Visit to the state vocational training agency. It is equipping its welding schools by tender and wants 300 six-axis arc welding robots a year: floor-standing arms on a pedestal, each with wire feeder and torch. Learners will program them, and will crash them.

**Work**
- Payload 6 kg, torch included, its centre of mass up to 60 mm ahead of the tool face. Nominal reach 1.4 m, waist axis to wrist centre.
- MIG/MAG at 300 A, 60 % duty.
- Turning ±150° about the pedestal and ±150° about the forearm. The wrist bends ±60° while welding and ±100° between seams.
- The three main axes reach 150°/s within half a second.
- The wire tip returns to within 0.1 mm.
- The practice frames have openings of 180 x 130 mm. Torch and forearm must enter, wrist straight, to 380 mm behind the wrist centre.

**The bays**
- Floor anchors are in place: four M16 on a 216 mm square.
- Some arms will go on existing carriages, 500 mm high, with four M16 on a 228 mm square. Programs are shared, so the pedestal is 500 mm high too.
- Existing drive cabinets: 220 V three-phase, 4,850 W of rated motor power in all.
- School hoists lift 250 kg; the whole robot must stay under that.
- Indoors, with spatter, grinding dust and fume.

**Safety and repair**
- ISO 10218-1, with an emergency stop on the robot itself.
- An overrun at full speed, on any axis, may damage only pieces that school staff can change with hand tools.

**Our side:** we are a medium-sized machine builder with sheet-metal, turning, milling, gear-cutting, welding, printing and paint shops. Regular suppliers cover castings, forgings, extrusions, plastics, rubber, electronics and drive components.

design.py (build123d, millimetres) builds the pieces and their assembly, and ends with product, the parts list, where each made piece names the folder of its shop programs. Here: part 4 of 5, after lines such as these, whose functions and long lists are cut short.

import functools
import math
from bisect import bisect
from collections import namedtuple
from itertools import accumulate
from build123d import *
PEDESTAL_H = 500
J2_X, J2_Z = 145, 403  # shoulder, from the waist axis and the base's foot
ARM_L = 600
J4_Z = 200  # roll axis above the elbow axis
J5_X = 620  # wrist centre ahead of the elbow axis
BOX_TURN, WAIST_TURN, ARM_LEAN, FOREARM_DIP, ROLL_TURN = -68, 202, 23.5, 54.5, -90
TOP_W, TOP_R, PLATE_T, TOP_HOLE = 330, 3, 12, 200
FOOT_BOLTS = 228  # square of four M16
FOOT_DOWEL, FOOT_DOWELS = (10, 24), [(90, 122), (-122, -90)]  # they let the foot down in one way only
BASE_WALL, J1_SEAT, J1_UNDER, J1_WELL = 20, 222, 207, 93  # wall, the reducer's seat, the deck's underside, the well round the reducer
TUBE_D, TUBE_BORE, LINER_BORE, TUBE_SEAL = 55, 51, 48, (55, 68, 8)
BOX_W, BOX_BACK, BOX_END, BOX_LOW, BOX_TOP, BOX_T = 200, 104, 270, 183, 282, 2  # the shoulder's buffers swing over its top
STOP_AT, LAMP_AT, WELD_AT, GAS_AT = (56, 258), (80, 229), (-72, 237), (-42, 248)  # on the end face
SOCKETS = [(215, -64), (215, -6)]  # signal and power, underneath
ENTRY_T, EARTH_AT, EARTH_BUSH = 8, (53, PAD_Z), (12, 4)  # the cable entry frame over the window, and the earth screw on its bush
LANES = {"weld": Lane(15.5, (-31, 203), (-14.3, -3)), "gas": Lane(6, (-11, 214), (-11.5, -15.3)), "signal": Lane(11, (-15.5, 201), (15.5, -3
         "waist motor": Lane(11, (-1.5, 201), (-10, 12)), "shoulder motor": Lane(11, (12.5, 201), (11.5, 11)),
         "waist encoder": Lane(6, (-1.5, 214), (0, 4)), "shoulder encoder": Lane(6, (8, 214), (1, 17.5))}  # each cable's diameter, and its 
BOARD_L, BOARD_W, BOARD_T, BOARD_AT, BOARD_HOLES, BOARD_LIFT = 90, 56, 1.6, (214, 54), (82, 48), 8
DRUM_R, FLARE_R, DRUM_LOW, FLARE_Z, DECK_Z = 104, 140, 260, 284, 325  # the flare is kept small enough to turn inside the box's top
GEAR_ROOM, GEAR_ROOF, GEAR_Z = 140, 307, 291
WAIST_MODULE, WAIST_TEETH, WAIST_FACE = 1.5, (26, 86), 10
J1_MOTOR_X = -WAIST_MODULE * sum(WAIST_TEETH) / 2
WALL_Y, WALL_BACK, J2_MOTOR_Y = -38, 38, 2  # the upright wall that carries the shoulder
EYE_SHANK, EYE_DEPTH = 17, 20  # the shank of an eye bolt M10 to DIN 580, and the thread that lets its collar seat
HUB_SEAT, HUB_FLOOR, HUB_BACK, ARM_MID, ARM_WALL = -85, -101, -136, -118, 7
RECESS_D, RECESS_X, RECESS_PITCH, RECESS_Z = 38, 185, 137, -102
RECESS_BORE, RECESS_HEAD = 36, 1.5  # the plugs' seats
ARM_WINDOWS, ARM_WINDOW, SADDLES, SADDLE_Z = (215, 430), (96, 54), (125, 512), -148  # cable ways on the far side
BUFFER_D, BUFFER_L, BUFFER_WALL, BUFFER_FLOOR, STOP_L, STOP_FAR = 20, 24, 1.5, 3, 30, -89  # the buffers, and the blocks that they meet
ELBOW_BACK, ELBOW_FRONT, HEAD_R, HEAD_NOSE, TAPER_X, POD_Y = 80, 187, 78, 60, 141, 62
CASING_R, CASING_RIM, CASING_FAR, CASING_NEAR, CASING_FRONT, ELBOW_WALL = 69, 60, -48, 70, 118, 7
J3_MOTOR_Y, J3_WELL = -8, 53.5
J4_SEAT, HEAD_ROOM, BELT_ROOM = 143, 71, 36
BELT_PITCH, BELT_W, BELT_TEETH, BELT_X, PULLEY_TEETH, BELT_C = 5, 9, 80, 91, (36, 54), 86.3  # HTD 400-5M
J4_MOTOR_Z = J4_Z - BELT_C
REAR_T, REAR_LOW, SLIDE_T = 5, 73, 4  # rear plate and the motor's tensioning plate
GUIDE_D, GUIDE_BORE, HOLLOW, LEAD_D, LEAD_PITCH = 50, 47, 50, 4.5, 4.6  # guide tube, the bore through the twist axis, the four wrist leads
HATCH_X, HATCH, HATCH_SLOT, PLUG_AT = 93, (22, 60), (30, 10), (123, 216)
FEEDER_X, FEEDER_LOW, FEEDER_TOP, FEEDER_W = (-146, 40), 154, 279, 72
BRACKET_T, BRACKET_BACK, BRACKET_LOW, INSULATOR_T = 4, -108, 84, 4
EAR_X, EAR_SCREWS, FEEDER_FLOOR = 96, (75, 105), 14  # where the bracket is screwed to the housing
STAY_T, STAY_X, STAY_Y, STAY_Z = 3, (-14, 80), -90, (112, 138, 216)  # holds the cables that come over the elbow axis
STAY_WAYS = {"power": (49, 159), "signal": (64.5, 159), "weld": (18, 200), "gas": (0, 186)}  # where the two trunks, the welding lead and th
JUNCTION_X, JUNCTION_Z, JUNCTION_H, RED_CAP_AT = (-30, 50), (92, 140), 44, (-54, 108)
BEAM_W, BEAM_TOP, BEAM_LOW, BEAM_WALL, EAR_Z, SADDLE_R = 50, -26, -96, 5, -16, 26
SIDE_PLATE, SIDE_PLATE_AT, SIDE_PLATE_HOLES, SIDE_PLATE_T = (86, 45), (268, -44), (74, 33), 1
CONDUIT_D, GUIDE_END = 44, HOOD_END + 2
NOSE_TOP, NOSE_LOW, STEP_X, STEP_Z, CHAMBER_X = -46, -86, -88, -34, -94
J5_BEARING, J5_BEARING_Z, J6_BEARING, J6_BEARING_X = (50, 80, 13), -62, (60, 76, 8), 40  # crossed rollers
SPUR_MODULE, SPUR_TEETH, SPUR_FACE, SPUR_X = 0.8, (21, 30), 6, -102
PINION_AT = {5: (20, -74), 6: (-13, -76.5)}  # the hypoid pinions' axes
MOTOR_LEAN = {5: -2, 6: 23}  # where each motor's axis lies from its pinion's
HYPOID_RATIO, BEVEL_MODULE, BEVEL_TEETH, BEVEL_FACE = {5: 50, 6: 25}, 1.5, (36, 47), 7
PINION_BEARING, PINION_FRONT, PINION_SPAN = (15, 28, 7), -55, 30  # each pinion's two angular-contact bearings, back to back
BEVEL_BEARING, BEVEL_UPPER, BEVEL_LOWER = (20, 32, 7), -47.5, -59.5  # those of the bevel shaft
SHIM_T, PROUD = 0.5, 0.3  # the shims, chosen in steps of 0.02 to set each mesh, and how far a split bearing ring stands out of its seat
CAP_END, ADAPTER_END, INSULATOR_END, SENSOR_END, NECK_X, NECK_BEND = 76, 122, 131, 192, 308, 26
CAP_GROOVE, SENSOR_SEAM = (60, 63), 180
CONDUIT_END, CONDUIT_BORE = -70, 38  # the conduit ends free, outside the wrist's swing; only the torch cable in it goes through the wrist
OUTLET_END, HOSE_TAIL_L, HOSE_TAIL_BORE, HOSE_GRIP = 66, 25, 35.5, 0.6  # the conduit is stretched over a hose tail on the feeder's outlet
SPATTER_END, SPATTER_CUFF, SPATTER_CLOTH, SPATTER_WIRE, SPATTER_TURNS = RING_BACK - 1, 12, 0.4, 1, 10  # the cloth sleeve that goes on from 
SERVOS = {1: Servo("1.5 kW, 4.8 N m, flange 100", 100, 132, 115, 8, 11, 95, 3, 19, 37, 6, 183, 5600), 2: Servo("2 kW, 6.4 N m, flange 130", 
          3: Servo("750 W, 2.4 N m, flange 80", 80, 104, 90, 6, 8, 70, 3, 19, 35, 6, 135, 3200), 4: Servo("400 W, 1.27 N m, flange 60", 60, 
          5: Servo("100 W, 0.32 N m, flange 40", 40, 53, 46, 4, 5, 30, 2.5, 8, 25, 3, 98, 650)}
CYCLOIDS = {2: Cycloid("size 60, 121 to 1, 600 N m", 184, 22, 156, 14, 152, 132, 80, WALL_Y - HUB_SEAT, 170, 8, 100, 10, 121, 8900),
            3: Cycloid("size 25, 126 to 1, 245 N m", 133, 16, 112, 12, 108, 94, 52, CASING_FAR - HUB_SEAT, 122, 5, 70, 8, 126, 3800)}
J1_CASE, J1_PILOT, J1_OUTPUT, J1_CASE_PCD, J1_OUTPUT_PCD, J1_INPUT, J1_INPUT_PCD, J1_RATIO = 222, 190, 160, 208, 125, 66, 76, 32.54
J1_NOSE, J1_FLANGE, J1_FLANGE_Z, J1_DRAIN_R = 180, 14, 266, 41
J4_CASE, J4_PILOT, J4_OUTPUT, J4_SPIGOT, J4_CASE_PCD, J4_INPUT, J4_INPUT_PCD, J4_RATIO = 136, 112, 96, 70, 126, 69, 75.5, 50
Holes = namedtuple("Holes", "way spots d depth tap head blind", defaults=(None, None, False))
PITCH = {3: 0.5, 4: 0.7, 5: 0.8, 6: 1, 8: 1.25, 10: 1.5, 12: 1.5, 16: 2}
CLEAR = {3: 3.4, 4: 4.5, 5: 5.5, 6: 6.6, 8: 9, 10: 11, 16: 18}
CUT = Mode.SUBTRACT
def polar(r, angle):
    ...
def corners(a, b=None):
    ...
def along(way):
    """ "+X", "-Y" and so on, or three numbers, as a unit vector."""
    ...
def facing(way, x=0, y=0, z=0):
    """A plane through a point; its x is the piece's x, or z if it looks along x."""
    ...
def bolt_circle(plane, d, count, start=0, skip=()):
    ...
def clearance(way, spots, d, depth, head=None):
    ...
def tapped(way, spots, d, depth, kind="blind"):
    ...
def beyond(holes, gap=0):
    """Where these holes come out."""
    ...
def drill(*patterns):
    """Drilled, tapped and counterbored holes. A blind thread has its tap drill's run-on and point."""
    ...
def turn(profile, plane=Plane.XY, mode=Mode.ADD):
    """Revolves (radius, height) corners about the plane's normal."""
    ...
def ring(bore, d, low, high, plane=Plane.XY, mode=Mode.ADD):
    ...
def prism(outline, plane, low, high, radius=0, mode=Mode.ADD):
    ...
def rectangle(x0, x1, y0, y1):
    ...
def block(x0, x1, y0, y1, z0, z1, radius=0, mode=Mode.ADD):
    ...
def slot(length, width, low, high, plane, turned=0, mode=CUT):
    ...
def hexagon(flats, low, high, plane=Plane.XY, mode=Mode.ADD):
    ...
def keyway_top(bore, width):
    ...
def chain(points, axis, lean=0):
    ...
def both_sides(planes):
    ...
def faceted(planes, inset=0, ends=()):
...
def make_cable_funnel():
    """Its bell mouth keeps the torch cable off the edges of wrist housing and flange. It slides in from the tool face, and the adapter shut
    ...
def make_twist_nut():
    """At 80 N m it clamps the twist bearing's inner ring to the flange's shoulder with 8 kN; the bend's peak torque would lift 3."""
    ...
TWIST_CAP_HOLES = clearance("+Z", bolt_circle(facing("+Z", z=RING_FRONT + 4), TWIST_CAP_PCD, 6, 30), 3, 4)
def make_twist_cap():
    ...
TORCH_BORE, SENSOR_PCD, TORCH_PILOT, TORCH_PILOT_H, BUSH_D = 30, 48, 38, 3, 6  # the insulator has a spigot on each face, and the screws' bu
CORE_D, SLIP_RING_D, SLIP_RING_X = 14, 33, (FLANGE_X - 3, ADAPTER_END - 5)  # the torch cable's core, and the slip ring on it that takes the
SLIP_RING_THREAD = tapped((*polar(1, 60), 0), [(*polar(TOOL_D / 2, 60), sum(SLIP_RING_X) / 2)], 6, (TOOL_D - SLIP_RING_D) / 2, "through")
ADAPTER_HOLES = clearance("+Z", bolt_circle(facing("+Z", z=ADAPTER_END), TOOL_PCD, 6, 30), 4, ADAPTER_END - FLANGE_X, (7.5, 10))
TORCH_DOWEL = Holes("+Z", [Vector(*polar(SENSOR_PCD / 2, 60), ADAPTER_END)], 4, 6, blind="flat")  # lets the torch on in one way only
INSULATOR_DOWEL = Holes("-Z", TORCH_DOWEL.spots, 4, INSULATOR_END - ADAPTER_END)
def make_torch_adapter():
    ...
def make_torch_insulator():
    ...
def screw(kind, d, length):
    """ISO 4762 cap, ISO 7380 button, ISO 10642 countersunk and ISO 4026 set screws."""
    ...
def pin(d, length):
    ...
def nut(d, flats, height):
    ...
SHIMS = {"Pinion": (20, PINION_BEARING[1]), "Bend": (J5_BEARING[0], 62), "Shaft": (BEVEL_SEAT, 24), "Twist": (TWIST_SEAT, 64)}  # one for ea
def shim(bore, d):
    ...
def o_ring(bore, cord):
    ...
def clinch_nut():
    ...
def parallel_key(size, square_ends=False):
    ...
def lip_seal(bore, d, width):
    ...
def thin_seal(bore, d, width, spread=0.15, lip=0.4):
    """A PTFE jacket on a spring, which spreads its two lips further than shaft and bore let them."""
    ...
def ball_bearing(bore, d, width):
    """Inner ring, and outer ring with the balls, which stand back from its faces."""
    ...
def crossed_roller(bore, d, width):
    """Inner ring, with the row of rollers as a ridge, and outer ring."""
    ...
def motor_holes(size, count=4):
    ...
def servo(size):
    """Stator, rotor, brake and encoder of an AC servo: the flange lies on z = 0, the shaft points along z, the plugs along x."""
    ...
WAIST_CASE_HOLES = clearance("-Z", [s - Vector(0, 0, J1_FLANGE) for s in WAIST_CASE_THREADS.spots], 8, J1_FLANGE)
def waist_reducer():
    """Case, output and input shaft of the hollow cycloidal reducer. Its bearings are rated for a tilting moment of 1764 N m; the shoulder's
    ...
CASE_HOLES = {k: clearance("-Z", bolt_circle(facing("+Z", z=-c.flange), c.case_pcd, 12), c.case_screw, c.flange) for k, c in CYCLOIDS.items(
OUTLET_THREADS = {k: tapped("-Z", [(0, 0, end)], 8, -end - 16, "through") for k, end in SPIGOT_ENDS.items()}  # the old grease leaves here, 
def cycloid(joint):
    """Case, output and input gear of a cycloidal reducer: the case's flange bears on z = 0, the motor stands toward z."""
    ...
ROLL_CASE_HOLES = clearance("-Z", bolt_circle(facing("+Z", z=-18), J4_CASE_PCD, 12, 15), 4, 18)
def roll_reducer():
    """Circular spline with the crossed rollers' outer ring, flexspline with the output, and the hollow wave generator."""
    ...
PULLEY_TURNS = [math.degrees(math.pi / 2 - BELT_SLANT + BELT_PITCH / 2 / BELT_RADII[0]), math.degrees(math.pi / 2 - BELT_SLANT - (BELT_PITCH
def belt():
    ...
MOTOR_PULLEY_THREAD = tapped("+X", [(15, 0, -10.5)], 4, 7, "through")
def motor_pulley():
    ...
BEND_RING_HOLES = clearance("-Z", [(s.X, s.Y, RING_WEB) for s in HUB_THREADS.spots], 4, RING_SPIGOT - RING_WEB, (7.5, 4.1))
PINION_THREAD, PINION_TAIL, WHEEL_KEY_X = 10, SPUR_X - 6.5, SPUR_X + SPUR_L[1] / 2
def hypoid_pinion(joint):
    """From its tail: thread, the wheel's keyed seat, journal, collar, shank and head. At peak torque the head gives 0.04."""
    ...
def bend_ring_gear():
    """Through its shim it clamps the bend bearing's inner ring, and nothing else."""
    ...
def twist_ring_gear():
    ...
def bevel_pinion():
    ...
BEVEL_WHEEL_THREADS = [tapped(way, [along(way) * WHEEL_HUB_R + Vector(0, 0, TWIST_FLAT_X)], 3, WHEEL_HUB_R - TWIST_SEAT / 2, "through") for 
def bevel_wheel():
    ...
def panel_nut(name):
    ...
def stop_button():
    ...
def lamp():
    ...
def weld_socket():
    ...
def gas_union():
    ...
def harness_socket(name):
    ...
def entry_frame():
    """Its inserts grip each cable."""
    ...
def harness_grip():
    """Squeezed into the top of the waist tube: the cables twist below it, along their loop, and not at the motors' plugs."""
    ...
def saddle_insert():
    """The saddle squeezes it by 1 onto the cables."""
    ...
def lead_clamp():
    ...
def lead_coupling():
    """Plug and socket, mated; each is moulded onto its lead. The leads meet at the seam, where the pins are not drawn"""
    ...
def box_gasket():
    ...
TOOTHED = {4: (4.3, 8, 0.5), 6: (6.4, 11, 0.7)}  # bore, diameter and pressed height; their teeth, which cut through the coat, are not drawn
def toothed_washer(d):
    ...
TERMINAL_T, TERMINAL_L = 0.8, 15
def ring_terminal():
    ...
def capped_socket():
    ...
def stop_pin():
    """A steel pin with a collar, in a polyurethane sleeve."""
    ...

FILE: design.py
def recess_plug():
    r = RECESS_BORE / 2
    ribs = [corner for z in (-2.4, -4, -5.6) for corner in ((r - 0.7, z), (r + 0.3, z), (r - 0.7, z - 1.4))]
    return turned([(0, 0), (RECESS_D / 2 - 0.15, 0), (RECESS_D / 2 - 0.15, -RECESS_HEAD), (r - 0.7, -RECESS_HEAD), *ribs, (r - 2.5, ribs[-1][1]), (r - 2.5, -RECESS_HEAD), (0, -RECESS_HEAD)])


def grommet(d):
    """For a cable of d, in a sheet whose face is z = 0."""
    r = d / 2
    return turned([(r + 0.05, 2), (r + 2, 2), (r + 3, 1), (r + 3, 0), (r + 1.5, 0), (r + 1.5, -STAY_T), (r + 2.3, -STAY_T), (r + 1.2, -STAY_T - 2), (r + 0.05, -STAY_T - 2)])


def trunk_grommet():
    with BuildPart() as piece:
        for more, low, high in ((3, 0, 2), (0, -STAY_T, 0), (1.6, -STAY_T - 1.5, -STAY_T)):
            slot(TRUNK_PITCH + TRUNK_HOLE + more, TRUNK_HOLE + more, low, high, Plane.XY, mode=Mode.ADD)
        drill(*(Holes("+Z", [(STAY_WAYS[name][0] - TRUNK_AT[0], 0, 2)], LANES[name].d + 0.1, STAY_T + 3.5) for name in ("power", "signal")))
    return piece.part


def eye_bolt():
    with BuildPart() as bolt:
        turn([(0, -EYE_SHANK), (5, -EYE_SHANK), (5, 0), (12, 0), (11, 5), (0, 7)])
        with Locations(Pos(0, 0, 21) * Rot(90, 0, 0)):
            Torus(15, 3.8)
    return bolt.part


def grease_nipple():
    with BuildPart() as nipple:
        turn([(0, -6), (3, -6), (3, 4), (2, 6), (3.2, 8), (2, 10), (0, 10)])
        hexagon(7, 0, 3)
    return nipple.part


def screw_plug():
    with BuildPart() as plug:
        turn([(0, -8), (6, -8), (6, 0), (9.5, 0), (9.5, 2.5), (9, 3), (0, 3)])
        hexagon(6, -3, 3, mode=CUT)
    return plug.part


FEEDER_LINE = [(58, FEEDER_LOW), (FEEDER_W, 168), (FEEDER_W, 242), (30, FEEDER_TOP)]
FEEDER_INLET, PAIR_WAY = (67, 182), Holes("+X", [Vector(OUTLET_END, 0, J4_Z + 16)], 4, 30)  # where the feeder's lead comes in, and where the collision sensor's pair goes on into the torch cable
FEEDER_THREADS = tapped("-Z", [(s.X, s.Y, FEEDER_LOW) for s in FEEDER_HOLES.spots], 6, FEEDER_FLOOR, "through")


def feeder():
    """Case, door, lid, drive and gas valve of the wire feeder; its outlet lies on the roll axis."""
    (back, front), low, tail = FEEDER_X, FEEDER_LOW + FEEDER_FLOOR, (CONDUIT_BORE + HOSE_GRIP) / 2
    planes = [*both_sides(chain([(0, FEEDER_LOW), *FEEDER_LINE, (0, FEEDER_TOP)], "x")), limit("-X", back), limit("+X", front)]
    with BuildPart() as case:
        add(faceted(planes))
        add(faceted([*planes, limit("-Z", low - 3)], 3), mode=CUT)
        turn([(4, front - 30), (12, front - 30), (12, front), (24, front), (24, 62), (CONDUIT_D / 2, OUTLET_END), (4, OUTLET_END)], AT_J4)
        turn([(HOSE_TAIL_BORE / 2, 0), (tail, 0), (tail, HOSE_TAIL_L - 3), (tail - 0.8, HOSE_TAIL_L), (HOSE_TAIL_BORE / 2, HOSE_TAIL_L)], AT_J4.offset(OUTLET_END))
        ring(0, 8, back, front, AT_J4, CUT)
        prism(rectangle(back + 8, front - 8, low + 4, FEEDER_LINE[2][1] - 7), Plane.XZ, -FEEDER_W, 3 - FEEDER_W, 4, CUT)  # behind the door
        block(back - 2, back + 50, -12, 22, FEEDER_TOP, FEEDER_TOP + 9, 4)  # latch
        drill(FEEDER_THREADS, PAIR_WAY)
    with BuildPart() as door:
        prism(rectangle(back, front, FEEDER_LINE[1][1], FEEDER_LINE[2][1]), Plane.XZ, -FEEDER_W - 2, -FEEDER_W, 3)
        ring(0, 4, back + 4, front - 4, facing("+X", 0, FEEDER_W + 2.2, FEEDER_LINE[2][1] - 2.2))  # hinge
        ring(0, 9, 0, 1.5, facing("+Y", -68, FEEDER_W + 2, 221))  # lock
        slot(6, 1.5, 0.3, 1.5, facing("+Y", -68, FEEDER_W + 2, 221))
    with BuildPart() as lid:
        (y0, z0), (y1, z1) = FEEDER_LINE[2:]
        prism([(y0, z0), (y0 + 1.5, z0 + 1.4), (y1 + 1.5, z1 + 1.4), (y1, z1)], Plane.YZ, back, front)
    with BuildPart() as drive:
        block(-110, front - 30, -22, -8, low, 256, 3)
        ring(0, 74, -64, -22, facing("+Y", -50, 0, 206))  # motor with its encoder
        for x, z in corners(50, 30.8):
            ring(0, 30, -8, 6, facing("+Y", x - 50, 0, J4_Z + z))  # feed and pressure rolls
    with BuildPart() as valve:
        block(-30, 10, 28, 52, low, low + 20, 2)
        ring(0, 22, low + 20, low + 46, facing("+Z", -10, 40))
    return case.part, door.part, lid.part, drive.part, valve.part


JUNCTION_BACK, JUNCTION_FACE = POD_Y + BRACKET_T, POD_Y + BRACKET_T + JUNCTION_H
JUNCTION_HOLES = clearance("+Y", [s + Vector(0, JUNCTION_H, 0) for s in JUNCTION_THREADS.spots], 4, JUNCTION_H, (8, JUNCTION_H - 4))
Plug = namedtuple("Plug", "way at d length")
# No plug stands on top: the leads of wrist and feeder leave at the front, and rise ahead of the feeder's door.
PLUGS = {"wrist motors": Plug("+X", (JUNCTION_X[1], 100, 129), 17, 18), "wrist encoders": Plug("+X", (JUNCTION_X[1], 100, 103), 17, 18), "feeder": Plug("+X", (JUNCTION_X[1], 79, 116), 15, 18),
         "elbow motor": Plug("-Z", (39, 82, JUNCTION_Z[0]), 18, 20), "elbow encoder": Plug("-Z", (24, 98, JUNCTION_Z[0]), 14, 18),
         "roll motor": Plug("-Y", (33, JUNCTION_BACK, 116), 16, 9), "roll encoder": Plug("-Y", (12, JUNCTION_BACK, 124), 14, 9)}
TRUNK_PLUGS, TRUNK_Y, TRUNK_TAIL = {"power": (-10, 118, 30), "signal": (36, 106, 22)}, JUNCTION_FACE + 16, 20  # angled: their place and diameter


def trunk_way(name):
    """From the middle of a trunk's plug toward where its cable comes by the feeder."""
    (x, z, _), (to_x, to_z) = TRUNK_PLUGS[name], STAY_WAYS[name]
    return Vector(x, TRUNK_Y, z), Vector(to_x - x, 0, to_z - z).normalized()


def junction_box():
    """With its nine keyed plugs in their sockets."""
    with BuildPart() as box:
        prism(rectangle(*JUNCTION_X, *JUNCTION_Z), Plane.XZ, -JUNCTION_FACE, -JUNCTION_BACK, 2)
        for way, at, d, length in PLUGS.values():
            turn([(0, -2), (d / 2, -2), (d / 2, 0.45 * length), (d / 2 - 1.5, 0.5 * length), (d / 2 - 2.5, length), (0, length)], facing(way, *at))
        for name, (x, z, d) in TRUNK_PLUGS.items():
            middle, way = trunk_way(name)
            turn([(0, -2), (d / 2, -2), (d / 2, 5), (d / 2 - 2, 6), (d / 2 - 2, 16 + d / 2 - 4), (d / 2 - 4, 16 + d / 2 - 2), (0, 16 + d / 2 - 2)], facing("+Y", x, JUNCTION_FACE, z))
            ring(0, LANES[name].d + 4, 0, TRUNK_TAIL, facing(tuple(way), *middle))
        drill(JUNCTION_HOLES)
    return box.part


def spatter_sleeve():
    """Cloth on a light wire helix, which holds it smooth until the wrist folds it back. Its cuff is bonded into the conduit, and its front end is free. The helix is drawn as hoops"""
    skin, cuff, pitch = CONDUIT_D / 2, CONDUIT_BORE / 2 - 0.05, (SPATTER_END - CONDUIT_END) / SPATTER_TURNS
    with BuildPart() as sleeve:
        turn([(cuff, CONDUIT_END - SPATTER_CUFF), (cuff, CONDUIT_END), (skin, CONDUIT_END), (skin, SPATTER_END), (skin - SPATTER_CLOTH, SPATTER_END),
              (skin - SPATTER_CLOTH, CONDUIT_END + SPATTER_CLOTH), (cuff - SPATTER_CLOTH, CONDUIT_END + SPATTER_CLOTH), (cuff - SPATTER_CLOTH, CONDUIT_END - SPATTER_CUFF)])
        for k in range(SPATTER_TURNS):
            ring(CONDUIT_D - 2 * (SPATTER_CLOTH + SPATTER_WIRE), CONDUIT_D - SPATTER_CLOTH, SPATTER_END - k * pitch - SPATTER_WIRE, SPATTER_END - k * pitch)
    return sleeve.part


def slip_ring():
    """Its hub, which is clamped on the torch cable's core, and its case, which turns with the flange."""
    (back, front), bore, r = SLIP_RING_X, CORE_D / 2 + 0.05, 12
    race = lambda gap: [(r + gap, back), *(corner for x in (back + 4, front - 4) for corner in ((r + gap, x - 1.5), (r + gap + 1.5, x), (r + gap, x + 1.5))), (r + gap, front)]
    return turned([(bore, back - SLIP_COLLAR), (r, back - SLIP_COLLAR), *race(0)[1:], (bore, front)]), turned([(SLIP_RING_D / 2, back), *race(0.05), (SLIP_RING_D / 2, front)])


SLIP_COLLAR = 6
# Each sensor screw pulls 2 kN, at 1.6 N m. A steel washer spreads that to 41 MPa on the floor of a glass-epoxy bush, which bears 300; a conical washer has 0.15 of spring for the insulator's 0.02 of creep.
# The bush's sleeve gives 8.5 of creepage at the sensor's back, and cup and cap 5 at the screw's head
SENSOR_LEDGE, BUSH_CUP, BUSH_FLANGE, BUSH_TOP, SENSOR_WASHER, CONE_WASHER = 8, (9.4, 12), 3, 15, (4.3, 9, 0.8), (1, 1.15, 1.3)  # the last: thickness, fitted and free height
SENSOR_HOLES = Holes("+Z", bolt_circle(facing("+Z", z=SENSOR_END), SENSOR_PCD, 3), BUSH_D, SENSOR_END - INSULATOR_END, None, (BUSH_CUP[1] + 0.2, SENSOR_END - INSULATOR_END - SENSOR_LEDGE))
SENSOR_DOWEL = Holes("-Z", beyond(INSULATOR_DOWEL), 4, 6, blind="flat")
BUSH_END, (CUP_IN, CUP_OUT) = ADAPTER_END + 0.5 - INSULATOR_END - SENSOR_LEDGE, (d / 2 for d in BUSH_CUP)
SENSOR_BUSH = [(2.1, BUSH_END), (BUSH_D / 2 - 0.05, BUSH_END), (BUSH_D / 2 - 0.05, 0), (CUP_OUT, 0), (CUP_OUT, BUSH_TOP), (CUP_IN, BUSH_TOP), (CUP_IN, BUSH_FLANGE), (2.1, BUSH_FLANGE)]
BUSH_CAP = [(0, BUSH_TOP - 4), (CUP_IN - 0.3, BUSH_TOP - 4), (CUP_IN + 0.03, BUSH_TOP - 3.5), (CUP_IN + 0.03, BUSH_TOP), (CUP_OUT, BUSH_TOP), (CUP_OUT, BUSH_TOP + 1), (0, BUSH_TOP + 1)]
FLAT_WASHER = rectangle(SENSOR_WASHER[0] / 2, SENSOR_WASHER[1] / 2, 0, SENSOR_WASHER[2])
SPRING_WASHER = [(SENSOR_WASHER[0] / 2, CONE_WASHER[1] - CONE_WASHER[0]), (SENSOR_WASHER[1] / 2, 0), (SENSOR_WASHER[1] / 2, CONE_WASHER[0]), (SENSOR_WASHER[0] / 2 + 0.6, CONE_WASHER[1]), (SENSOR_WASHER[0] / 2, CONE_WASHER[1])]
NECK_STRAIGHT, NECK_R, NECK_D = 26, 70, 14
NECK_END = Plane((polar(NECK_R, NECK_BEND)[0] - NECK_R, 0, NECK_X + NECK_STRAIGHT + polar(NECK_R, NECK_BEND)[1]), x_dir=(polar(1, NECK_BEND)[0], 0, polar(1, NECK_BEND)[1]), z_dir=(-polar(1, NECK_BEND)[1], 0, polar(1, NECK_BEND)[0]))

def torch():
    """Collision sensor, collar, holder, union nut, neck, gas nozzle and contact tip. Collar and nut draw holder and neck onto keys inside, which are not drawn"""
    recess = [(8, INSULATOR_END + TORCH_PILOT_H), *seat_profile(TORCH_PILOT, INSULATOR_END, INSULATOR_END + TORCH_PILOT_H, 0.5)[::-1]]
    seam = [(32.2, SENSOR_SEAM - 0.6), (31.6, SENSOR_SEAM), (32.2, SENSOR_SEAM + 0.6)]
    sensor = turned([*recess, (33, INSULATOR_END), *seam, (32, SENSOR_END - 3), (30.5, SENSOR_END), (12, SENSOR_END), (12, SENSOR_END - 15), (8, SENSOR_END - 15)], SENSOR_HOLES, SENSOR_DOWEL)
    collar = turned([(8, SENSOR_END - 12), (12, SENSOR_END - 12), (12, SENSOR_END), (20.5, SENSOR_END), (20.5, 208), (23.5, 210), (23.5, 216), (8, 216)])
    holder = turned([(6, 216), (25, 216), (25, 226), (23, 227), (21.5, 264), (19, 267), (14.5, 268), (14, 290), (6, 290)])
    union = turned([(4, 290), (11, 290), (11.5, 292), (11.5, NECK_X - 3), (9, NECK_X), (4, NECK_X)])
    with BuildPart() as neck:
        ring(8, NECK_D, NECK_X, NECK_X + NECK_STRAIGHT)
        with BuildSketch(Plane.XY.offset(NECK_X + NECK_STRAIGHT)):
            Circle(NECK_D / 2)
            Circle(4, mode=CUT)
        revolve(axis=Axis((-NECK_R, 0, NECK_X + NECK_STRAIGHT), (0, -1, 0)), revolution_arc=NECK_BEND)
        ring(8, NECK_D, 0, 40, NECK_END)
    with BuildPart() as nozzle:
        turn([(NECK_D / 2, 16), (9, 16), (10, 18), (10, 36), (9.3, 37), (9.3, 42), (10, 43), (10, 74), (8, 80), (7.5, 94), (6.3, 94), (NECK_D / 2, 74)], NECK_END)
    with BuildPart() as tip:
        turn([(0.7, 40), (6, 40), (6, 56), (3.5, 60), (3.5, 86), (2, 92), (0.7, 92)], NECK_END)
    return sensor, collar, holder, union, neck.part, nozzle.part, tip.part


# ======== Where the links stand
BASE = Pos(0, 0, PEDESTAL_H)
BOX = BASE * TO_BOX
TURRET = BASE * Rot(0, 0, WAIST_TURN)
SHOULDER = TURRET * Pos(J2_X, 0, J2_Z) * Rot(0, ARM_LEAN, 0)
ARM = SHOULDER * Plane((0, 0, 0), x_dir=(0, 0, 1), z_dir=(0, 1, 0)).location
ELBOW = SHOULDER * Pos(0, 0, ARM_L) * Rot(0, FOREARM_DIP - ARM_LEAN, 0)
FOREARM = ELBOW * Pos(0, 0, J4_Z)
WRIST = FOREARM * Pos(J5_X, 0, 0)


def on(frame, way, x=0, y=0, z=0, turned=0):
    return frame * facing(way, x, y, z).location * Rot(0, 0, turned)


TOOL = on(WRIST, "+X")
PINION_TURN = 180 / WAIST_TEETH[0]
WAIST_PINION = on(TURRET, "+Z", J1_MOTOR_X, 0, GEAR_Z - 1, PINION_TURN)
REDUCER = {2: on(TURRET, "+Y", J2_X, WALL_Y, J2_Z), 3: on(ELBOW, "+Y", 0, CASING_FAR), 4: on(FOREARM, "+X", J4_SEAT)}
MOTOR = {1: on(TURRET, "-Z", J1_MOTOR_X, 0, DECK_Z, -90), 2: on(TURRET, "-Y", J2_X, J2_MOTOR_Y, J2_Z, 180), 3: on(ELBOW, "-Y", 0, J3_MOTOR_Y), 4: on(ELBOW, "+X", REAR_X - SLIDE_T, 0, J4_MOTOR_Z, -90),
         **{k: on(WRIST, "+X", PLATE_BACK, *at) for k, at in MOTOR_AT.items()}}
ROTOR = {k: MOTOR[k] * Rot(0, 0, angle) for k, angle in {1: 90 - PINION_TURN, 2: 180, 3: 0, 4: 90 + PULLEY_TURNS[0], **MOTOR_LEAN}.items()}
MOTOR_PULLEY, ROLL_PULLEY = on(ELBOW, "+X", BELT_X, 0, J4_MOTOR_Z, PULLEY_TURNS[0]), on(FOREARM, "+X", BELT_X - PULLEY_W / 2, turned=PULLEY_TURNS[1])
PINION = {k: on(WRIST, "+X", 0, *at, MOTOR_LEAN[k]) for k, at in PINION_AT.items()}
MOTOR_GEAR = {k: on(WRIST, "+X", MOTOR_GEAR_X, *at, MOTOR_LEAN[k]) for k, at in MOTOR_AT.items()}
OUTPUT = {2: on(ARM, "+Z", 0, 0, WALL_Y), 3: on(ARM, "+Z", ARM_L, 0, CASING_FAR)}
SADDLE = [on(ARM, "-Z", x, -3, SADDLE_Z) for x in SADDLES]
HUB_CAP = {k: on(ARM, "-Z", x, 0, HUB_BACK) for k, x in ARM_HUBS.items()}
GUIDE, CONDUIT = on(FOREARM, "+X", REAR_X), on(FOREARM, "+X", J5_X)
PANEL = {name: on(BOX, "+X", BOX_END, *at) for name, at in (("stop", STOP_AT), ("lamp", LAMP_AT), ("weld", WELD_AT), ("gas", GAS_AT))}
SOCKET = [on(BOX, "-Z", *at, BOX_LOW) for at in SOCKETS]
GROMMET = {name: on(ELBOW, "-Y", x, STAY_Y - STAY_T, z) for name, (x, z) in {**STAY_WAYS, "trunk": TRUNK_AT}.items()}
PILOTS = {"waist case": (on(TURRET, "+Z", z=J1_FLANGE_Z), J1_PILOT), "waist motor": (MOTOR[1], SERVOS[1].pilot), "shoulder case": (REDUCER[2], CYCLOIDS[2].pilot), "shoulder motor": (MOTOR[2], SERVOS[2].pilot),
          "elbow case": (REDUCER[3], CYCLOIDS[3].pilot), "elbow motor": (MOTOR[3], SERVOS[3].pilot), "gear cover": (on(WRIST, "+Z", z=NOSE_LOW - PROUD), COVER_SPIGOT)}
RED_CAP = on(ELBOW, "+Y", RED_CAP_AT[0], POD_Y + BRACKET_T, RED_CAP_AT[1])


def seats(frame, *patterns, lift=0):
    """Where screws bear in these holes."""
    return [on(frame, h.way, *(s + along(h.way) * (lift - (h.head[1] if h.head else 0)))) for h in patterns for s in h.spots]


def behind(place, sheet=BOX_T):
    return place * Pos(0, 0, -sheet) * Rot(180, 0, 0)


def pilot_ring(name):
    flange, d = PILOTS[name]
    return flange * Pos(0, 0, CORDS[name] / 2) * o_ring(d, CORDS[name])


def set_screw(frame, thread, tip, length):
    """A set screw whose tip stands at that radius."""
    return seats(frame, thread, lift=tip + length - thread.spots[0].dot(along(thread.way)))


CAP, BUTTON, FLAT, SET = "ISO4762", "ISO7380", "ISO10642", "ISO4026"
SCREWS = {  # name: standard, diameter, length, body, seats
    "Foot bolt": (CAP, 16, 40, "base", seats(BASE, FOOT_HOLES)),
    "Waist output screw": (CAP, 10, 30, "base", seats(BASE, WAIST_OUTPUT_HOLES)),
    "Waist stop screw": (CAP, 10, 35, "base", seats(BOX, STOP_HOLES)),
    "Tray screw": (CAP, 6, 12, "base", seats(BOX, TRAY_HOLES, lift=TOOTHED[6][2])),
    "Earth screw": (CAP, 6, 16, "base", seats(BOX, EARTH_HOLE, lift=TERMINAL_T + TOOTHED[6][2])),
    "Entry screw": (CAP, 4, 16, "base", seats(BOX, ENTRY_HOLES)),
    "Box screw": (BUTTON, 4, 8, "base", seats(BOX, *HOOD_HOLES, lift=TOOTHED[4][2])),
    "Board screw": (CAP, 3, 6, "base", [on(BOX, "+Z", *s, BOX_LOW + BOARD_LIFT + BOARD_T) for s in BOARD_SPOTS]),
    "Centre gear screw": (CAP, 4, 20, "waist input", seats(TURRET * Pos(0, 0, GEAR_Z), CENTRE_GEAR_HOLES)),
    "Waist case screw": (CAP, 8, 25, "turret", seats(TURRET, WAIST_CASE_HOLES)),
    "Waist pinion set screw": (SET, 5, 4, "waist rotor", set_screw(WAIST_PINION, PINION_SET_SCREW, keyway_top(SERVOS[1].shaft, SERVOS[1].key) - 0.3, 4)),
    "Waist motor screw": (CAP, 8, 20, "turret", seats(MOTOR[1], motor_holes(1))),
    "Shoulder case screw": (CAP, 8, 35, "turret", seats(REDUCER[2], CASE_HOLES[2])),
    "Shoulder motor screw": (CAP, 8, 25, "turret", seats(MOTOR[2], motor_holes(2))),
    "Grease plug": (SET, 8, 8, ("turret",) * 3 + ("elbow",) * 2 + ("base", "arm", "arm"),
                    [p for frame, *ports in ((TURRET, J1_VENT, *J2_GREASE), (ELBOW, *J3_GREASE), (BASE, J1_DRAIN), *((OUTPUT[k], OUTLET_THREADS[k]) for k in OUTPUT)) for p in seats(frame, *ports, lift=-0.6)]),
    "Turret cover screw": (BUTTON, 4, 8, "turret", seats(TURRET, *TURRET_COVER_HOLES, *REAR_COVER_HOLES)),
    "Shoulder hub screw": (CAP, 10, 35, "arm", seats(ARM, HUB_HOLES[2])),
    "Elbow hub screw": (CAP, 8, 30, "arm", seats(ARM, HUB_HOLES[3])),
    "Buffer screw": (BUTTON, 6, 10, "arm", seats(ARM, *BUFFER_THREADS, lift=BUFFER_FLOOR)),
    "Hub cap screw": (BUTTON, 4, 10, "arm", seats(ARM, *HUB_CAP_THREADS.values(), lift=SHEET_T)),
    "Saddle screw": (CAP, 4, 8, "arm", seats(ARM, SADDLE_THREADS, lift=SHEET_T)),
    "Elbow case screw": (CAP, 5, 25, "elbow", seats(REDUCER[3], CASE_HOLES[3])),
    "Elbow motor screw": (CAP, 6, 20, "elbow", seats(MOTOR[3], motor_holes(3))),
    "Elbow cover screw": (BUTTON, 4, 8, "elbow", seats(ELBOW, *ELBOW_COVER_HOLES)),
    "Roll case screw": (CAP, 4, 25, "elbow", seats(REDUCER[4], ROLL_CASE_HOLES)),
    "Roll pulley screw": (CAP, 3, 20, "roll input", seats(ROLL_PULLEY, PULLEY_HOLES)),
    "Rear plate screw": (CAP, 4, 12, "elbow", seats(ELBOW, REAR_HOLES)),
    "Guide tube screw": (CAP, 4, 8, "elbow", seats(GUIDE, GUIDE_HOLES)),
    "Guide set screw": (SET, 4, 8, "elbow", [p for thread in GUIDE_SET_SCREWS for p in set_screw(GUIDE, thread, GUIDE_D / 2, 8)]),
    "Jack screw": (CAP, 4, 30, "elbow", seats(ELBOW, JACK_HOLES)),
    "Belt port plug": (SET, 8, 8, "elbow", seats(ELBOW, BELT_PORT_THREAD, lift=-0.6)),
    "Roll motor screw": (CAP, 4, 10, "elbow", seats(MOTOR[4], motor_holes(4))),
    "Motor pulley set screw": (SET, 4, 6, "roll rotor", set_screw(MOTOR_PULLEY, MOTOR_PULLEY_THREAD, keyway_top(SERVOS[4].shaft, SERVOS[4].key) - 0.3, 6)),
    "Tension screw": (CAP, 4, 8, "elbow", seats(ELBOW, SLIDE_HOLES)),
    "Hatch screw": (BUTTON, 4, 8, "elbow", seats(ELBOW, HATCH_HOLES)),
    "Feeder screw": (CAP, 6, 20, "elbow", seats(ELBOW, FEEDER_HOLES)),
    "Junction screw": (CAP, 4, 8, "elbow", seats(ELBOW, JUNCTION_HOLES)),
    "Stay screw": (CAP, 4, 8, "elbow", seats(ELBOW, STAY_HOLES)),
    "Bracket screw": (CAP, 6, 16, "elbow", seats(ELBOW, *BRACKET_HOLES)),
    "Root screw": (CAP, 5, 20, "forearm", seats(FOREARM, ROOT_HOLES)),
    "Lead clamp screw": (FLAT, 4, 12, "forearm", seats(FOREARM, LEAD_CLAMP_HOLES)),
    "Drum screw": (FLAT, 4, 12, "forearm", seats(FOREARM, DRUM_HOLES)),
    "Hood screw": (BUTTON, 4, 8, "forearm", seats(FOREARM, *FOREARM_HOOD_HOLES, lift=SIDE_PLATE_T)),
    "Wrist bolt": (CAP, 5, 30, "forearm", seats(WRIST, WRIST_BOLT_HOLES)),
    "Wrist motor screw": (CAP, 4, 12, "forearm", [*seats(MOTOR[5], motor_holes(5, 2)), *seats(MOTOR[6], motor_holes(5, 2))]),
    "Wrist grease plug": (SET, 6, 6, "forearm", seats(WRIST, WRIST_GREASE)),
    "Wrist outlet screw": (BUTTON, 5, 6, "wrist", seats(WRIST, WRIST_OUTLET)),
    "Gear cover screw": (CAP, 3, 35, "forearm", seats(WRIST, GEAR_COVER_HOLES)),
    "Motor gear set screw": (SET, 3, 3, ("bend rotor", "twist rotor"), [p for k in (5, 6) for p in set_screw(MOTOR_GEAR[k], MOTOR_GEAR_SET_SCREW, SERVOS[5].shaft / 2, 3)]),
    "Ring gear screw": (CAP, 4, 10, "wrist", seats(WRIST, BEND_RING_HOLES)),
    "Wrist hub screw": (CAP, 4, 16, "wrist", seats(WRIST, DISC_HOLES)),
    "Bevel wheel set screw": (SET, 3, 5, "flange", [p for thread in BEVEL_WHEEL_THREADS for p in set_screw(TOOL, thread, TWIST_FLAT, 5)]),
    "Twist cap screw": (CAP, 3, 10, "wrist", seats(TOOL, TWIST_CAP_HOLES)),
    "Adapter screw": (CAP, 4, 20, "flange", seats(TOOL, ADAPTER_HOLES)),
    "Slip ring set screw": (SET, 6, 16, "flange", set_screw(TOOL, SLIP_RING_THREAD, SLIP_RING_D / 2, 16)),
    "Sensor screw": (CAP, 4, 30, "flange", seats(TOOL, SENSOR_HOLES, lift=BUSH_FLANGE + SENSOR_WASHER[2] + CONE_WASHER[1])),
}


def screws(name):
    kind, d, length, _, places = SCREWS[name]
    return [place * screw(kind, d, length) for place in places]


if __name__ == "__main__":
    servos = {k: servo(k) for k in SERVOS}
    reducers = {1: waist_reducer(), 2: cycloid(2), 3: cycloid(3), 4: roll_reducer()}
    feeder_parts, torch_parts, slip_ring_parts = feeder(), torch(), slip_ring()
    pinion_rings, bevel_rings = ball_bearing(*PINION_BEARING), ball_bearing(*BEVEL_BEARING)
    bend_rings, twist_rings = crossed_roller(*J5_BEARING), crossed_roller(*J6_BEARING)
    saddle, motor_gear, wheel, sleeve = make_cable_saddle(), make_motor_gear(), make_pinion_wheel(), make_bearing_sleeve()
    box_side, spacer, retainer, buffer = make_box_side(), make_pinion_spacer(), make_bearing_retainer(), make_buffer()
    pinion_bearings = [PINION[k] * Pos(0, 0, x) for k in (5, 6) for x in (PINION_FRONT - PINION_BEARING[2], PINION_REAR)]
    bevel_bearings = [WRIST * Pos(0, 0, z) for z in (BEVEL_UPPER, BEVEL_LOWER)]
    assembly = Compound(children=[
        Pos(0, 0, PLATE_T) * make_column(),  # Column-1
        Location() * make_floor_plate(),  # Floor plate-1
        Pos(0, 0, PLATE_T + COLUMN_H) * make_top_plate(),  # Top plate-1
        *[Pos(*c, PLATE_T + COLUMN_H - 13) * nut(16, 24, 13) for c in corners(FOOT_BOLTS)],  # Weld nut
        *[Pos(*s, PLATE_T + COLUMN_H) * pin(*FOOT_DOWEL) for s in FOOT_DOWELS],  # Foot dowel
        BASE * make_base(),  # Base-1
        BASE * Pos(0, 0, J1_SEAT - TUBE_SEAL[2]) * lip_seal(*TUBE_SEAL),  # Tube seal-1
        BASE * Pos(0, 0, J1_SEAT - SEAT_GROOVE[1] / 2) * o_ring(*SEAT_RING),  # Waist output O-ring-1
        BOX * make_waist_stop(),  # Waist stop-1
        BOX * make_box_tray(),  # Box tray-1
        *[BOX * Pos(0, y, 0) * box_side for y in (TRAY_HALF, -TRAY_HALF - BOX_T)],  # Box side
        BOX * entry_frame(),  # Cable entry-1
        seats(BOX, EARTH_HOLE)[0] * turned(rectangle(CLEAR[6] / 2, EARTH_BUSH[0] / 2, -EARTH_BUSH[1], 0)),  # Earth bush-1
        seats(BOX, EARTH_HOLE)[0] * Rot(0, 0, -90) * ring_terminal(),  # Earth terminal-1
        *[place * toothed_washer(6) for place in (*seats(BOX, TRAY_HOLES), *seats(BOX, EARTH_HOLE, lift=TERMINAL_T))],  # Toothed washer
        *[place * toothed_washer(4) for place in seats(BOX, *HOOD_HOLES)],  # Small toothed washer
        BOX * make_box_hood(),  # Box hood-1
        BOX * box_gasket(),  # Box gasket-1
        *[behind(place, BOX_W / 2 - TRAY_HALF) * clinch_nut() for place in seats(BOX, *HOOD_HOLES)],  # Clinch nut
        *[on(BOX, "+Z", *s, BOX_LOW) * turned(rectangle(1.5, 2.1, 0, BOARD_LIFT)) for s in BOARD_SPOTS],  # Standoff
        on(BOX, "+Z", *BOARD_AT, BOX_LOW + BOARD_LIFT) * make_battery_board(),  # Battery board-1
        PANEL["stop"] * stop_button(),  # Stop button-1
        behind(PANEL["stop"]) * panel_nut("stop"),  # Stop button nut-1
        PANEL["lamp"] * lamp(),  # Lamp-1
        PANEL["gas"] * gas_union(),  # Gas union-1
        *[behind(PANEL[name]) * panel_nut("lamp") for name in ("lamp", "gas")],  # Small panel nut
        PANEL["weld"] * weld_socket(),  # Welding socket-1
        behind(PANEL["weld"]) * panel_nut("weld"),  # Welding socket nut-1
        SOCKET[0] * harness_socket("socket"),  # Signal socket-1
        SOCKET[1] * harness_socket("power"),  # Power socket-1
        *[place * panel_nut("socket") for place in (behind(SOCKET[0]), behind(RED_CAP, BRACKET_T))],  # Socket nut
        behind(SOCKET[1]) * panel_nut("power"),  # Power socket nut-1
        BASE * reducers[1][1],  # Waist reducer output-1
        TURRET * reducers[1][0],  # Waist reducer case-1
        TURRET * reducers[1][2],  # Waist reducer input-1
        TURRET * Pos(0, 0, GEAR_Z) * make_centre_gear(),  # Centre gear-1
        TURRET * make_turret(),  # Turret-1
        TURRET * make_waist_tube(),  # Waist tube-1
        TURRET * make_tube_liner(),  # Tube liner-1
        TURRET * harness_grip(),  # Harness grip-1
        seats(TURRET, STOP_PIN_THREAD)[0] * stop_pin(),  # Stop pin-1
        WAIST_PINION * make_waist_pinion(),  # Waist pinion-1
        MOTOR[1] * servos[1][0],  # Waist motor stator-1
        ROTOR[1] * servos[1][1],  # Waist motor rotor-1
        MOTOR[1] * servos[1][2],  # Waist motor brake-1
        MOTOR[1] * servos[1][3],  # Waist motor encoder-1
        REDUCER[2] * reducers[2][0],  # Shoulder reducer case-1
        OUTPUT[2] * reducers[2][1],  # Shoulder reducer output-1
        REDUCER[2] * reducers[2][2],  # Shoulder reducer input-1
        MOTOR[2] * servos[2][0],  # Shoulder motor stator-1
        ROTOR[2] * servos[2][1],  # Shoulder motor rotor-1
        MOTOR[2] * servos[2][2],  # Shoulder motor brake-1
        MOTOR[2] * servos[2][3],  # Shoulder motor encoder-1

        TURRET * make_turret_cover(),  # Turret cover-1
        TURRET * make_rear_cover(),  # Rear cover-1
        seats(TURRET, EYE_THREAD)[0] * Rot(0, 0, 35) * eye_bolt(),  # Eye bolt-1
        seats(TURRET, J1_GREASE)[0] * grease_nipple(),  # Grease nipple-1
        pilot_ring("waist case"),  # Waist case O-ring-1
        pilot_ring("waist motor"),  # Waist motor O-ring-1
        pilot_ring("shoulder case"),  # Shoulder case O-ring-1
        pilot_ring("shoulder motor"),  # Shoulder motor O-ring-1
        ARM * make_lower_arm(),  # Lower arm-1
        *[place * buffer for place in seats(ARM, *BUFFER_THREADS)],  # Buffer
        *[on(ARM, "+Z", x, 0, RECESS_Z) * recess_plug() for x in RECESSES],  # Recess plug
        HUB_CAP[2] * make_shoulder_cap(),  # Shoulder cap-1
        HUB_CAP[3] * make_elbow_cap(),  # Elbow cap-1
        *[place * saddle for place in SADDLE],  # Cable saddle
        *[place * saddle_insert() for place in SADDLE],  # Saddle insert
        ELBOW * make_elbow_housing(),  # Elbow housing-1
        REDUCER[3] * reducers[3][0],  # Elbow reducer case-1
        OUTPUT[3] * reducers[3][1],  # Elbow reducer output-1
        REDUCER[3] * reducers[3][2],  # Elbow reducer input-1
        MOTOR[3] * servos[3][0],  # Elbow motor stator-1
        ROTOR[3] * servos[3][1],  # Elbow motor rotor-1
        MOTOR[3] * servos[3][2],  # Elbow motor brake-1
        MOTOR[3] * servos[3][3],  # Elbow motor encoder-1
        pilot_ring("elbow case"),  # Elbow case O-ring-1
        pilot_ring("elbow motor"),  # Elbow motor O-ring-1
        ELBOW * make_elbow_cover(),  # Elbow cover-1
        REDUCER[4] * reducers[4][0],  # Roll reducer case-1
        REDUCER[4] * reducers[4][1],  # Roll reducer output-1
        REDUCER[4] * Rot(0, 0, PULLEY_TURNS[1]) * reducers[4][2],  # Roll reducer input-1
        on(FOREARM, "-X", ELBOW_FRONT) * lip_seal(J4_OUTPUT, J4_PILOT, 7),  # Roll seal-1
        ROLL_PULLEY * make_roll_pulley(),  # Roll pulley-1
        on(ELBOW, "+X", BELT_X, 0, J4_MOTOR_Z) * belt(),  # Roll belt-1
        MOTOR_PULLEY * motor_pulley(),  # Motor pulley-1
        ELBOW * make_rear_plate(),  # Rear plate-1
        ELBOW * make_tension_plate(),  # Tension plate-1
        GUIDE * make_guide_tube(),  # Guide tube-1
        GUIDE * make_guide_flange(),  # Guide flange-1
        FOREARM * make_lead_band(),  # Lead band-1
        MOTOR[4] * servos[4][0],  # Roll motor stator-1
        ROTOR[4] * servos[4][1],  # Roll motor rotor-1
        MOTOR[4] * servos[4][2],  # Roll motor brake-1
        MOTOR[4] * servos[4][3],  # Roll motor encoder-1
        on(ELBOW, "+Y", HATCH_X, HEAD_R, J4_Z) * make_hatch(),  # Hatch-1
        seats(ELBOW, PLUG_THREAD)[0] * screw_plug(),  # Screw plug-1
        ELBOW * make_feeder_bracket(),  # Feeder bracket-1
        ELBOW * Pos(0, 0, BRACKET_TOP) * make_feeder_insulator(),  # Feeder insulator-1
        ELBOW * feeder_parts[0],  # Feeder case-1
        ELBOW * feeder_parts[1],  # Feeder door-1
        ELBOW * feeder_parts[2],  # Feeder lid-1
        ELBOW * feeder_parts[3],  # Feeder drive-1
        ELBOW * feeder_parts[4],  # Feeder gas valve-1
        ELBOW * make_cable_stay(),  # Cable stay-1
        GROMMET["trunk"] * trunk_grommet(),  # Trunk grommet-1
        GROMMET["weld"] * grommet(LANES["weld"].d),  # Welding grommet-1
        GROMMET["gas"] * grommet(LANES["gas"].d),  # Gas grommet-1
        ELBOW * junction_box(),  # Junction box-1
        RED_CAP * capped_socket(),  # Spare socket-1
        FOREARM * make_forearm_beam(),  # Forearm beam-1
        FOREARM * lead_clamp(),  # Lead clamp-1
        FOREARM * make_lead_drum(),  # Lead drum-1
        *[place * turned(rectangle(2, DRUM_INSERTS.d / 2, -6, 0)) for place in seats(FOREARM, DRUM_INSERTS)],  # Drum insert
        *[on(FOREARM, "+X", 0, *at) * lead_coupling() for at in COUPLINGS],  # Lead coupling
        FOREARM * make_forearm_hood(),  # Forearm hood-1
        *[on(FOREARM, way, SIDE_PLATE_AT[0], 0, SIDE_PLATE_AT[1]) * Pos(0, 0, BEAM_W) * make_side_plate() for way in ("+Y", "-Y")],  # Side plate
        WRIST * make_motor_plate(),  # Motor plate-1
        *[on(WRIST, "+X", PLATE_BACK - 7, *s) * pin(4, 24) for s in WRIST_DOWELS],  # Wrist dowel
        WRIST * make_gear_housing(),  # Gear housing-1
        WRIST * make_gear_cover(),  # Gear cover-1
        pilot_ring("gear cover"),  # Gear cover O-ring-1
        *[MOTOR[k] * servos[5][0] for k in (5, 6)],  # Wrist motor stator
        *[ROTOR[k] * servos[5][1] for k in (5, 6)],  # Wrist motor rotor
        *[MOTOR[k] * servos[5][2] for k in (5, 6)],  # Wrist motor brake
        *[MOTOR[k] * servos[5][3] for k in (5, 6)],  # Wrist motor encoder
        *[MOTOR_GEAR[k] * motor_gear for k in (5, 6)],  # Motor gear
        *[PINION[k] * Pos(0, 0, SPUR_X) * wheel for k in (5, 6)],  # Pinion wheel
        *[on(PINION[k], "+X", WHEEL_BORE / 2 - WHEEL_KEY.sunk, 0, WHEEL_KEY_X) * parallel_key(WHEEL_KEY) for k in (5, 6)],  # Wheel key
        *[on(PINION[k], "-Z", z=SPUR_X) * nut(PINION_THREAD, 16, 5) for k in (5, 6)],  # Pinion nut
        *[place * pinion_rings[0] for place in pinion_bearings],  # Pinion bearing inner ring
        *[place * pinion_rings[1] for place in pinion_bearings],  # Pinion bearing outer ring
        *[PINION[k] * Pos(0, 0, PINION_REAR + PINION_BEARING[2]) * sleeve for k in (5, 6)],  # Bearing sleeve
        *[PINION[k] * Pos(0, 0, PINION_REAR + PINION_BEARING[2]) * spacer for k in (5, 6)],  # Pinion spacer
        *[PINION[k] * Pos(0, 0, PINION_FRONT) * shim(*SHIMS["Pinion"]) for k in (5, 6)],  # Pinion shim
        *[PINION[k] * Pos(0, 0, CHAMBER_X) * retainer for k in (5, 6)],  # Bearing retainer
        PINION[5] * hypoid_pinion(5),  # Bend hypoid pinion-1
        PINION[6] * hypoid_pinion(6),  # Twist hypoid pinion-1
        WRIST * bend_ring_gear(),  # Bend ring gear-1
        WRIST * Pos(0, 0, J5_BEARING_Z - SHIM_T) * shim(*SHIMS["Bend"]),  # Bend shim-1
        WRIST * twist_ring_gear(),  # Twist ring gear-1
        WRIST * Pos(0, 0, J5_BEARING_Z) * bend_rings[0],  # Bend bearing inner ring-1
        WRIST * Pos(0, 0, J5_BEARING_Z) * bend_rings[1],  # Bend bearing outer ring-1
        on(WRIST, "-Z", z=NOSE_TOP) * lip_seal(*J5_SEAL),  # Bend seal-1
        WRIST * make_wrist_hub(),  # Wrist hub-1
        WRIST * make_wrist_housing(),  # Wrist housing-1
        WRIST * make_bevel_shaft(),  # Bevel shaft-1
        WRIST * make_bevel_spacer(),  # Bevel spacer-1
        *[WRIST * Pos(0, 0, z - SHIM_T) * shim(*SHIMS["Shaft"]) for z in (BEVEL_BACK, BEVEL_LOWER)],  # Shaft shim
        *[place * bevel_rings[0] for place in bevel_bearings],  # Bevel bearing inner ring
        *[place * bevel_rings[1] for place in bevel_bearings],  # Bevel bearing outer ring
        *[on(WRIST, "+X", BEVEL_SEAT / 2 - BEVEL_KEY.sunk, 0, z) * parallel_key(BEVEL_KEY, True) for z in SHAFT_KEYS],  # Key
        on(WRIST, "-Z", z=RING6_LOW) * nut(NUT_THREAD, 21, 5),  # Lock nut-1
        on(WRIST, "-Z") * bevel_pinion(),  # Bevel pinion-1
        TOOL * bevel_wheel(),  # Bevel wheel-1
        TOOL * Pos(0, 0, WHEEL_SHOULDER - SHIM_T) * shim(*SHIMS["Twist"]),  # Twist shim-1
        TOOL * make_twist_nut(),  # Twist nut-1
        TOOL * Pos(0, 0, J6_BEARING_X) * twist_rings[0],  # Twist bearing inner ring-1
        TOOL * Pos(0, 0, J6_BEARING_X) * twist_rings[1],  # Twist bearing outer ring-1
        TOOL * make_twist_cap(),  # Twist cap-1
        on(WRIST, "-X", CAP_END) * lip_seal(*J6_SEAL),  # Twist seal-1
        TOOL * make_tool_flange(),  # Tool flange-1
        TOOL * Pos(0, 0, TWIST_FLOOR - TAIL_SEAL[2]) * thin_seal(*TAIL_SEAL),  # Tail seal-1
        seats(TOOL, TOOL_DOWEL, lift=-TOOL_DOWEL.depth)[0] * pin(4, 12),  # Tool dowel-1
        CONDUIT * turned(rectangle(CONDUIT_BORE / 2, CONDUIT_D / 2, OUTLET_END - J5_X, CONDUIT_END)),  # Torch conduit-1
        CONDUIT * spatter_sleeve(),  # Spatter sleeve-1
        TOOL * make_cable_funnel(),  # Cable funnel-1
        TOOL * make_torch_adapter(),  # Torch adapter-1
        TOOL * slip_ring_parts[0],  # Slip ring hub-1
        TOOL * slip_ring_parts[1],  # Slip ring case-1
        seats(TOOL, TORCH_DOWEL, lift=-TORCH_DOWEL.depth)[0] * pin(4, 20),  # Torch dowel-1
        TOOL * make_torch_insulator(),  # Torch insulator-1
        TOOL * torch_parts[0],  # Collision sensor-1
        *[place * turned(SENSOR_BUSH) for place in seats(TOOL, SENSOR_HOLES)],  # Insulating bush
        *[place * turned(FLAT_WASHER) for place in seats(TOOL, SENSOR_HOLES, lift=BUSH_FLANGE)],  # Sensor washer
        *[place * turned(SPRING_WASHER) for place in seats(TOOL, SENSOR_HOLES, lift=BUSH_FLANGE + SENSOR_WASHER[2])],  # Conical washer
        *[place * turned(BUSH_CAP) for place in seats(TOOL, SENSOR_HOLES)],  # Bush cap
        TOOL * torch_parts[1],  # Torch collar-1
        TOOL * torch_parts[2],  # Torch holder-1
        TOOL * torch_parts[3],  # Torch nut-1
        TOOL * torch_parts[4],  # Torch neck-1
        TOOL * torch_parts[5],  # Gas nozzle-1
        TOOL * torch_parts[6],  # Contact tip-1
        *screws("Foot bolt"),  # Foot bolt
        *screws("Waist output screw"),  # Waist output screw
        *screws("Waist stop screw"),  # Waist stop screw
        *screws("Tray screw"),  # Tray screw
        *screws("Earth screw"),  # Earth screw
        *screws("Entry screw"),  # Entry screw
        *screws("Box screw"),  # Box screw
        *screws("Board screw"),  # Board screw
        *screws("Centre gear screw"),  # Centre gear screw
        *screws("Waist case screw"),  # Waist case screw
        *screws("Waist pinion set screw"),  # Waist pinion set screw
        *screws("Waist motor screw"),  # Waist motor screw
        *screws("Shoulder case screw"),  # Shoulder case screw
        *screws("Shoulder motor screw"),  # Shoulder motor screw
        *screws("Grease plug"),  # Grease plug
        *screws("Turret cover screw"),  # Turret cover screw
        *screws("Shoulder hub screw"),  # Shoulder hub screw
        *screws("Elbow hub screw"),  # Elbow hub screw
        *screws("Buffer screw"),  # Buffer screw
        *screws("Hub cap screw"),  # Hub cap screw
        *screws("Saddle screw"),  # Saddle screw
        *screws("Elbow case screw"),  # Elbow case screw
        *screws("Elbow motor screw"),  # Elbow motor screw
        *screws("Elbow cover screw"),  # Elbow cover screw
        *screws("Roll case screw"),  # Roll case screw
        *screws("Roll pulley screw"),  # Roll pulley screw
        *screws("Rear plate screw"),  # Rear plate screw
        *screws("Guide tube screw"),  # Guide tube screw
        *screws("Guide set screw"),  # Guide set screw
        *screws("Jack screw"),  # Jack screw
        *[behind(place, SLIDE_T) * nut(*JACK_NUT) for place in seats(ELBOW, JACK_HOLES)],  # Jack nut
        *screws("Belt port plug"),  # Belt port plug
        *screws("Roll motor screw"),  # Roll motor screw
        *screws("Motor pulley set screw"),  # Motor pulley set screw
        *screws("Tension screw"),  # Tension screw
        *screws("Hatch screw"),  # Hatch screw
        *screws("Feeder screw"),  # Feeder screw
        *screws("Junction screw"),  # Junction screw
        *screws("Stay screw"),  # Stay screw
        *screws("Bracket screw"),  # Bracket screw
        *screws("Root screw"),  # Root screw
        *screws("Lead clamp screw"),  # Lead clamp screw
        *screws("Drum screw"),  # Drum screw
        *screws("Hood screw"),  # Hood screw
        *screws("Wrist bolt"),  # Wrist bolt
        *screws("Wrist motor screw"),  # Wrist motor screw
        *screws("Wrist grease plug"),  # Wrist grease plug
        *screws("Wrist outlet screw"),  # Wrist outlet screw
        *screws("Gear cover screw"),  # Gear cover screw
        *screws("Motor gear set screw"),  # Motor gear set screw
        *screws("Ring gear screw"),  # Ring gear screw
        *screws("Wrist hub screw"),  # Wrist hub screw
        *screws("Bevel wheel set screw"),  # Bevel wheel set screw
        *screws("Twist cap screw"),  # Twist cap screw
        *screws("Adapter screw"),  # Adapter screw
        *screws("Slip ring set screw"),  # Slip ring set screw
        *screws("Sensor screw"),  # Sensor screw
    ])

    # ======== The product
    def place(frame, *point):
        return [round(v, 3) for v in (frame * Pos(*point)).position]

    def way(frame, name="+Z"):
        return [round(v, 6) for v in (frame * Pos(along(name))).position - frame.position]

    def numbered(name, *numbers):
        return [f"{name}-{k}" for k in numbers or [1]]

    def ones(*names):
        return [name if name[-1].isdigit() else f"{name}-1" for name in names]

    def threads(*patterns):
        return [{"male": False, "d": h.d, "pitch": PITCH[h.d], "from": list(s), "to": list(s - along(h.way) * h.depth)} for h in patterns for s in h.spots]

    def thread(male, d, pitch, start, end):
        return [{"male": male, "d": d, "pitch": pitch, "from": [0, 0, start], "to": [0, 0, end]}]

    def made(name, material, finish, *patterns, **more):
        return {name: {"folder": name.lower().replace(" ", "_"), "material": material, "finish": finish, **({"threads": threads(*patterns)} if patterns else {}), **more}}

    def bought(name, sold_as, material, finish, grams, **more):
        return {name: {"bought": sold_as, "material": material, "finish": finish, "grams": round(grams, 1), **more}}

    def motor_parts(name, k=1):
        return [f"{name} motor {part}-{k}" for part in ("stator", "rotor", "brake", "encoder")]

    def reducer_parts(name):
        return [f"{name} reducer {part}-1" for part in ("case", "output", "input")]

    def o_rings(name):
        return [f"{name} {part} O-ring-1" for part in ("case", "motor")]

    def rings(name, k=1):
        return [f"{name} bearing {part} ring-{k}" for part in ("inner", "outer")]

    GREEN, BLACK, DARK, CONDUIT_GREY = "#6fca92 paint", "#2c2832 paint", "#4a4258 paint", "#40364e rubber"
    IRON, CAST_ALUMINIUM, ALUMINIUM, GEAR_STEEL = "ductile iron", "aluminium A356", "aluminium 6061-T6", "case-hardening steel 16MnCr5"
    FEEDER, TORCH = "robot MIG feeder unit, four-roll, 24 V 80 W, with encoder and gas valve", "robot MIG torch 350 A, air-cooled, through-arm, on a rotary coupling"
    SLIP_RING = f"through-bore slip ring {CORE_D} x {SLIP_RING_D}, two gold tracks, 24 V 2 A, insulated hub"
    GROMMETS = ["Trunk grommet", "Welding grommet", "Gas grommet"]
    HYPOID = {k: f"hypoid reducer set, {ratio} to 1, lapped ring and pinion" for k, ratio in HYPOID_RATIO.items()}
    pieces = {
        **made("Column", "mild steel S235", BLACK), **made("Floor plate", "mild steel S235", BLACK), **made("Top plate", "mild steel S235", BLACK),
        **made("Base", IRON, BLACK), **made("Waist stop", "structural steel S355", BLACK), **made("Box tray", "steel DC01", BLACK), **made("Box side", "steel DC01", BLACK), **made("Box hood", "steel DC01", BLACK), **made("Battery board", "FR4", "green plastic"),
        **made("Turret", IRON, GREEN), **made("Waist tube", "steel C45", "blackened steel"), **made("Tube liner", "acetal (POM)", "white plastic"), **made("Centre gear", GEAR_STEEL, "steel"), **made("Waist pinion", GEAR_STEEL, "steel"),
        **made("Turret cover", "ABS", GREEN), **made("Rear cover", "ABS", GREEN),
        **made("Lower arm", IRON, GREEN), **made("Buffer", "aluminium 6063-T6", BLACK), **made("Shoulder cap", "steel DC01", GREEN), **made("Elbow cap", "steel DC01", GREEN), **made("Cable saddle", "steel DC01", BLACK),
        **made("Elbow housing", CAST_ALUMINIUM, GREEN), **made("Elbow cover", "ABS", GREEN), **made("Hatch", "steel DC01", GREEN), **made("Rear plate", ALUMINIUM, BLACK), **made("Tension plate", "mild steel S235", "blackened steel"),
        **made("Guide tube", "mild steel S235", "blackened steel"), **made("Guide flange", ALUMINIUM, BLACK), **made("Lead band", "PA12", "black plastic"), **made("Lead drum", "PA6", "black plastic"),
        **made("Roll pulley", ALUMINIUM, "aluminium"), **made("Feeder bracket", "mild steel S235", BLACK), **made("Cable stay", "mild steel S235", BLACK), **made("Feeder insulator", "acetal (POM)", "black plastic"),
        **made("Forearm beam", CAST_ALUMINIUM, GREEN), **made("Forearm hood", "steel DC01", GREEN), **made("Side plate", "steel DC01", GREEN),
        **made("Motor plate", ALUMINIUM, GREEN), **made("Gear housing", ALUMINIUM, GREEN), **made("Gear cover", ALUMINIUM, GREEN),
        **made("Motor gear", GEAR_STEEL, "steel"), **made("Pinion wheel", GEAR_STEEL, "steel"), **made("Bearing sleeve", "steel C45", "steel"), **made("Pinion spacer", "steel C45", "steel"),
        **made("Bevel spacer", "steel C45", "steel"), **made("Bearing retainer", "steel C45", "blackened steel"),
        **made("Wrist hub", "alloy steel 42CrMo4", "blackened steel"), **made("Wrist housing", ALUMINIUM, GREEN), **made("Bevel shaft", "alloy steel 42CrMo4", "steel"), **made("Tool flange", "alloy steel 42CrMo4", "blackened steel"),
        **made("Twist nut", "steel C45", "blackened steel"), **made("Twist cap", ALUMINIUM, DARK), **made("Torch adapter", ALUMINIUM, DARK), **made("Torch insulator", "acetal (POM)", "white plastic"),
        **made("Cable funnel", "acetal (POM)", "black plastic"),
        **bought("Torch conduit", f"spiral hose {CONDUIT_BORE} x {CONDUIT_D}, flame-retardant polyurethane, cut to {J5_X + CONDUIT_END - OUTLET_END}", "TPU", CONDUIT_GREY, 200),
        **bought("Spatter sleeve", f"folding sleeve {CONDUIT_D}, coated glass cloth on a spring-wire helix, shuts to a quarter of its length, bend radius 25", "fabric", CONDUIT_GREY, 14),
        **{name: {"bought": f"{kind} M{d}x{length}", "finish": "zinc steel" if name == "Hatch screw" else "black steel"} for name, (kind, d, length, *_) in SCREWS.items()},
        **{f"{name} O-ring": {"bought": "ORING {}x{}".format(*size)} for name, size in (("Waist output", SEAT_RING), *((name.capitalize(), (d, CORDS[name])) for name, (_, d) in PILOTS.items()))},
        **{name: entry for part, (bore, d) in SHIMS.items() for name, entry in bought(f"{part} shim", f"precision shim {bore} x {d}, about {SHIM_T} thick", "spring steel", "steel", (d * d - bore * bore) / 330).items()},
        **bought("Stop pin", "stop pin 24 x 18, hardened, in a polyurethane sleeve, on an M12 stud of class 10.9", "steel", "black rubber", 55, threads=thread(True, 12, 1.5, 0, -13)),
        **bought("Box gasket", "self-adhesive foam strip 7 x 4, closed-cell EPDM", "foam", "black rubber", 3),
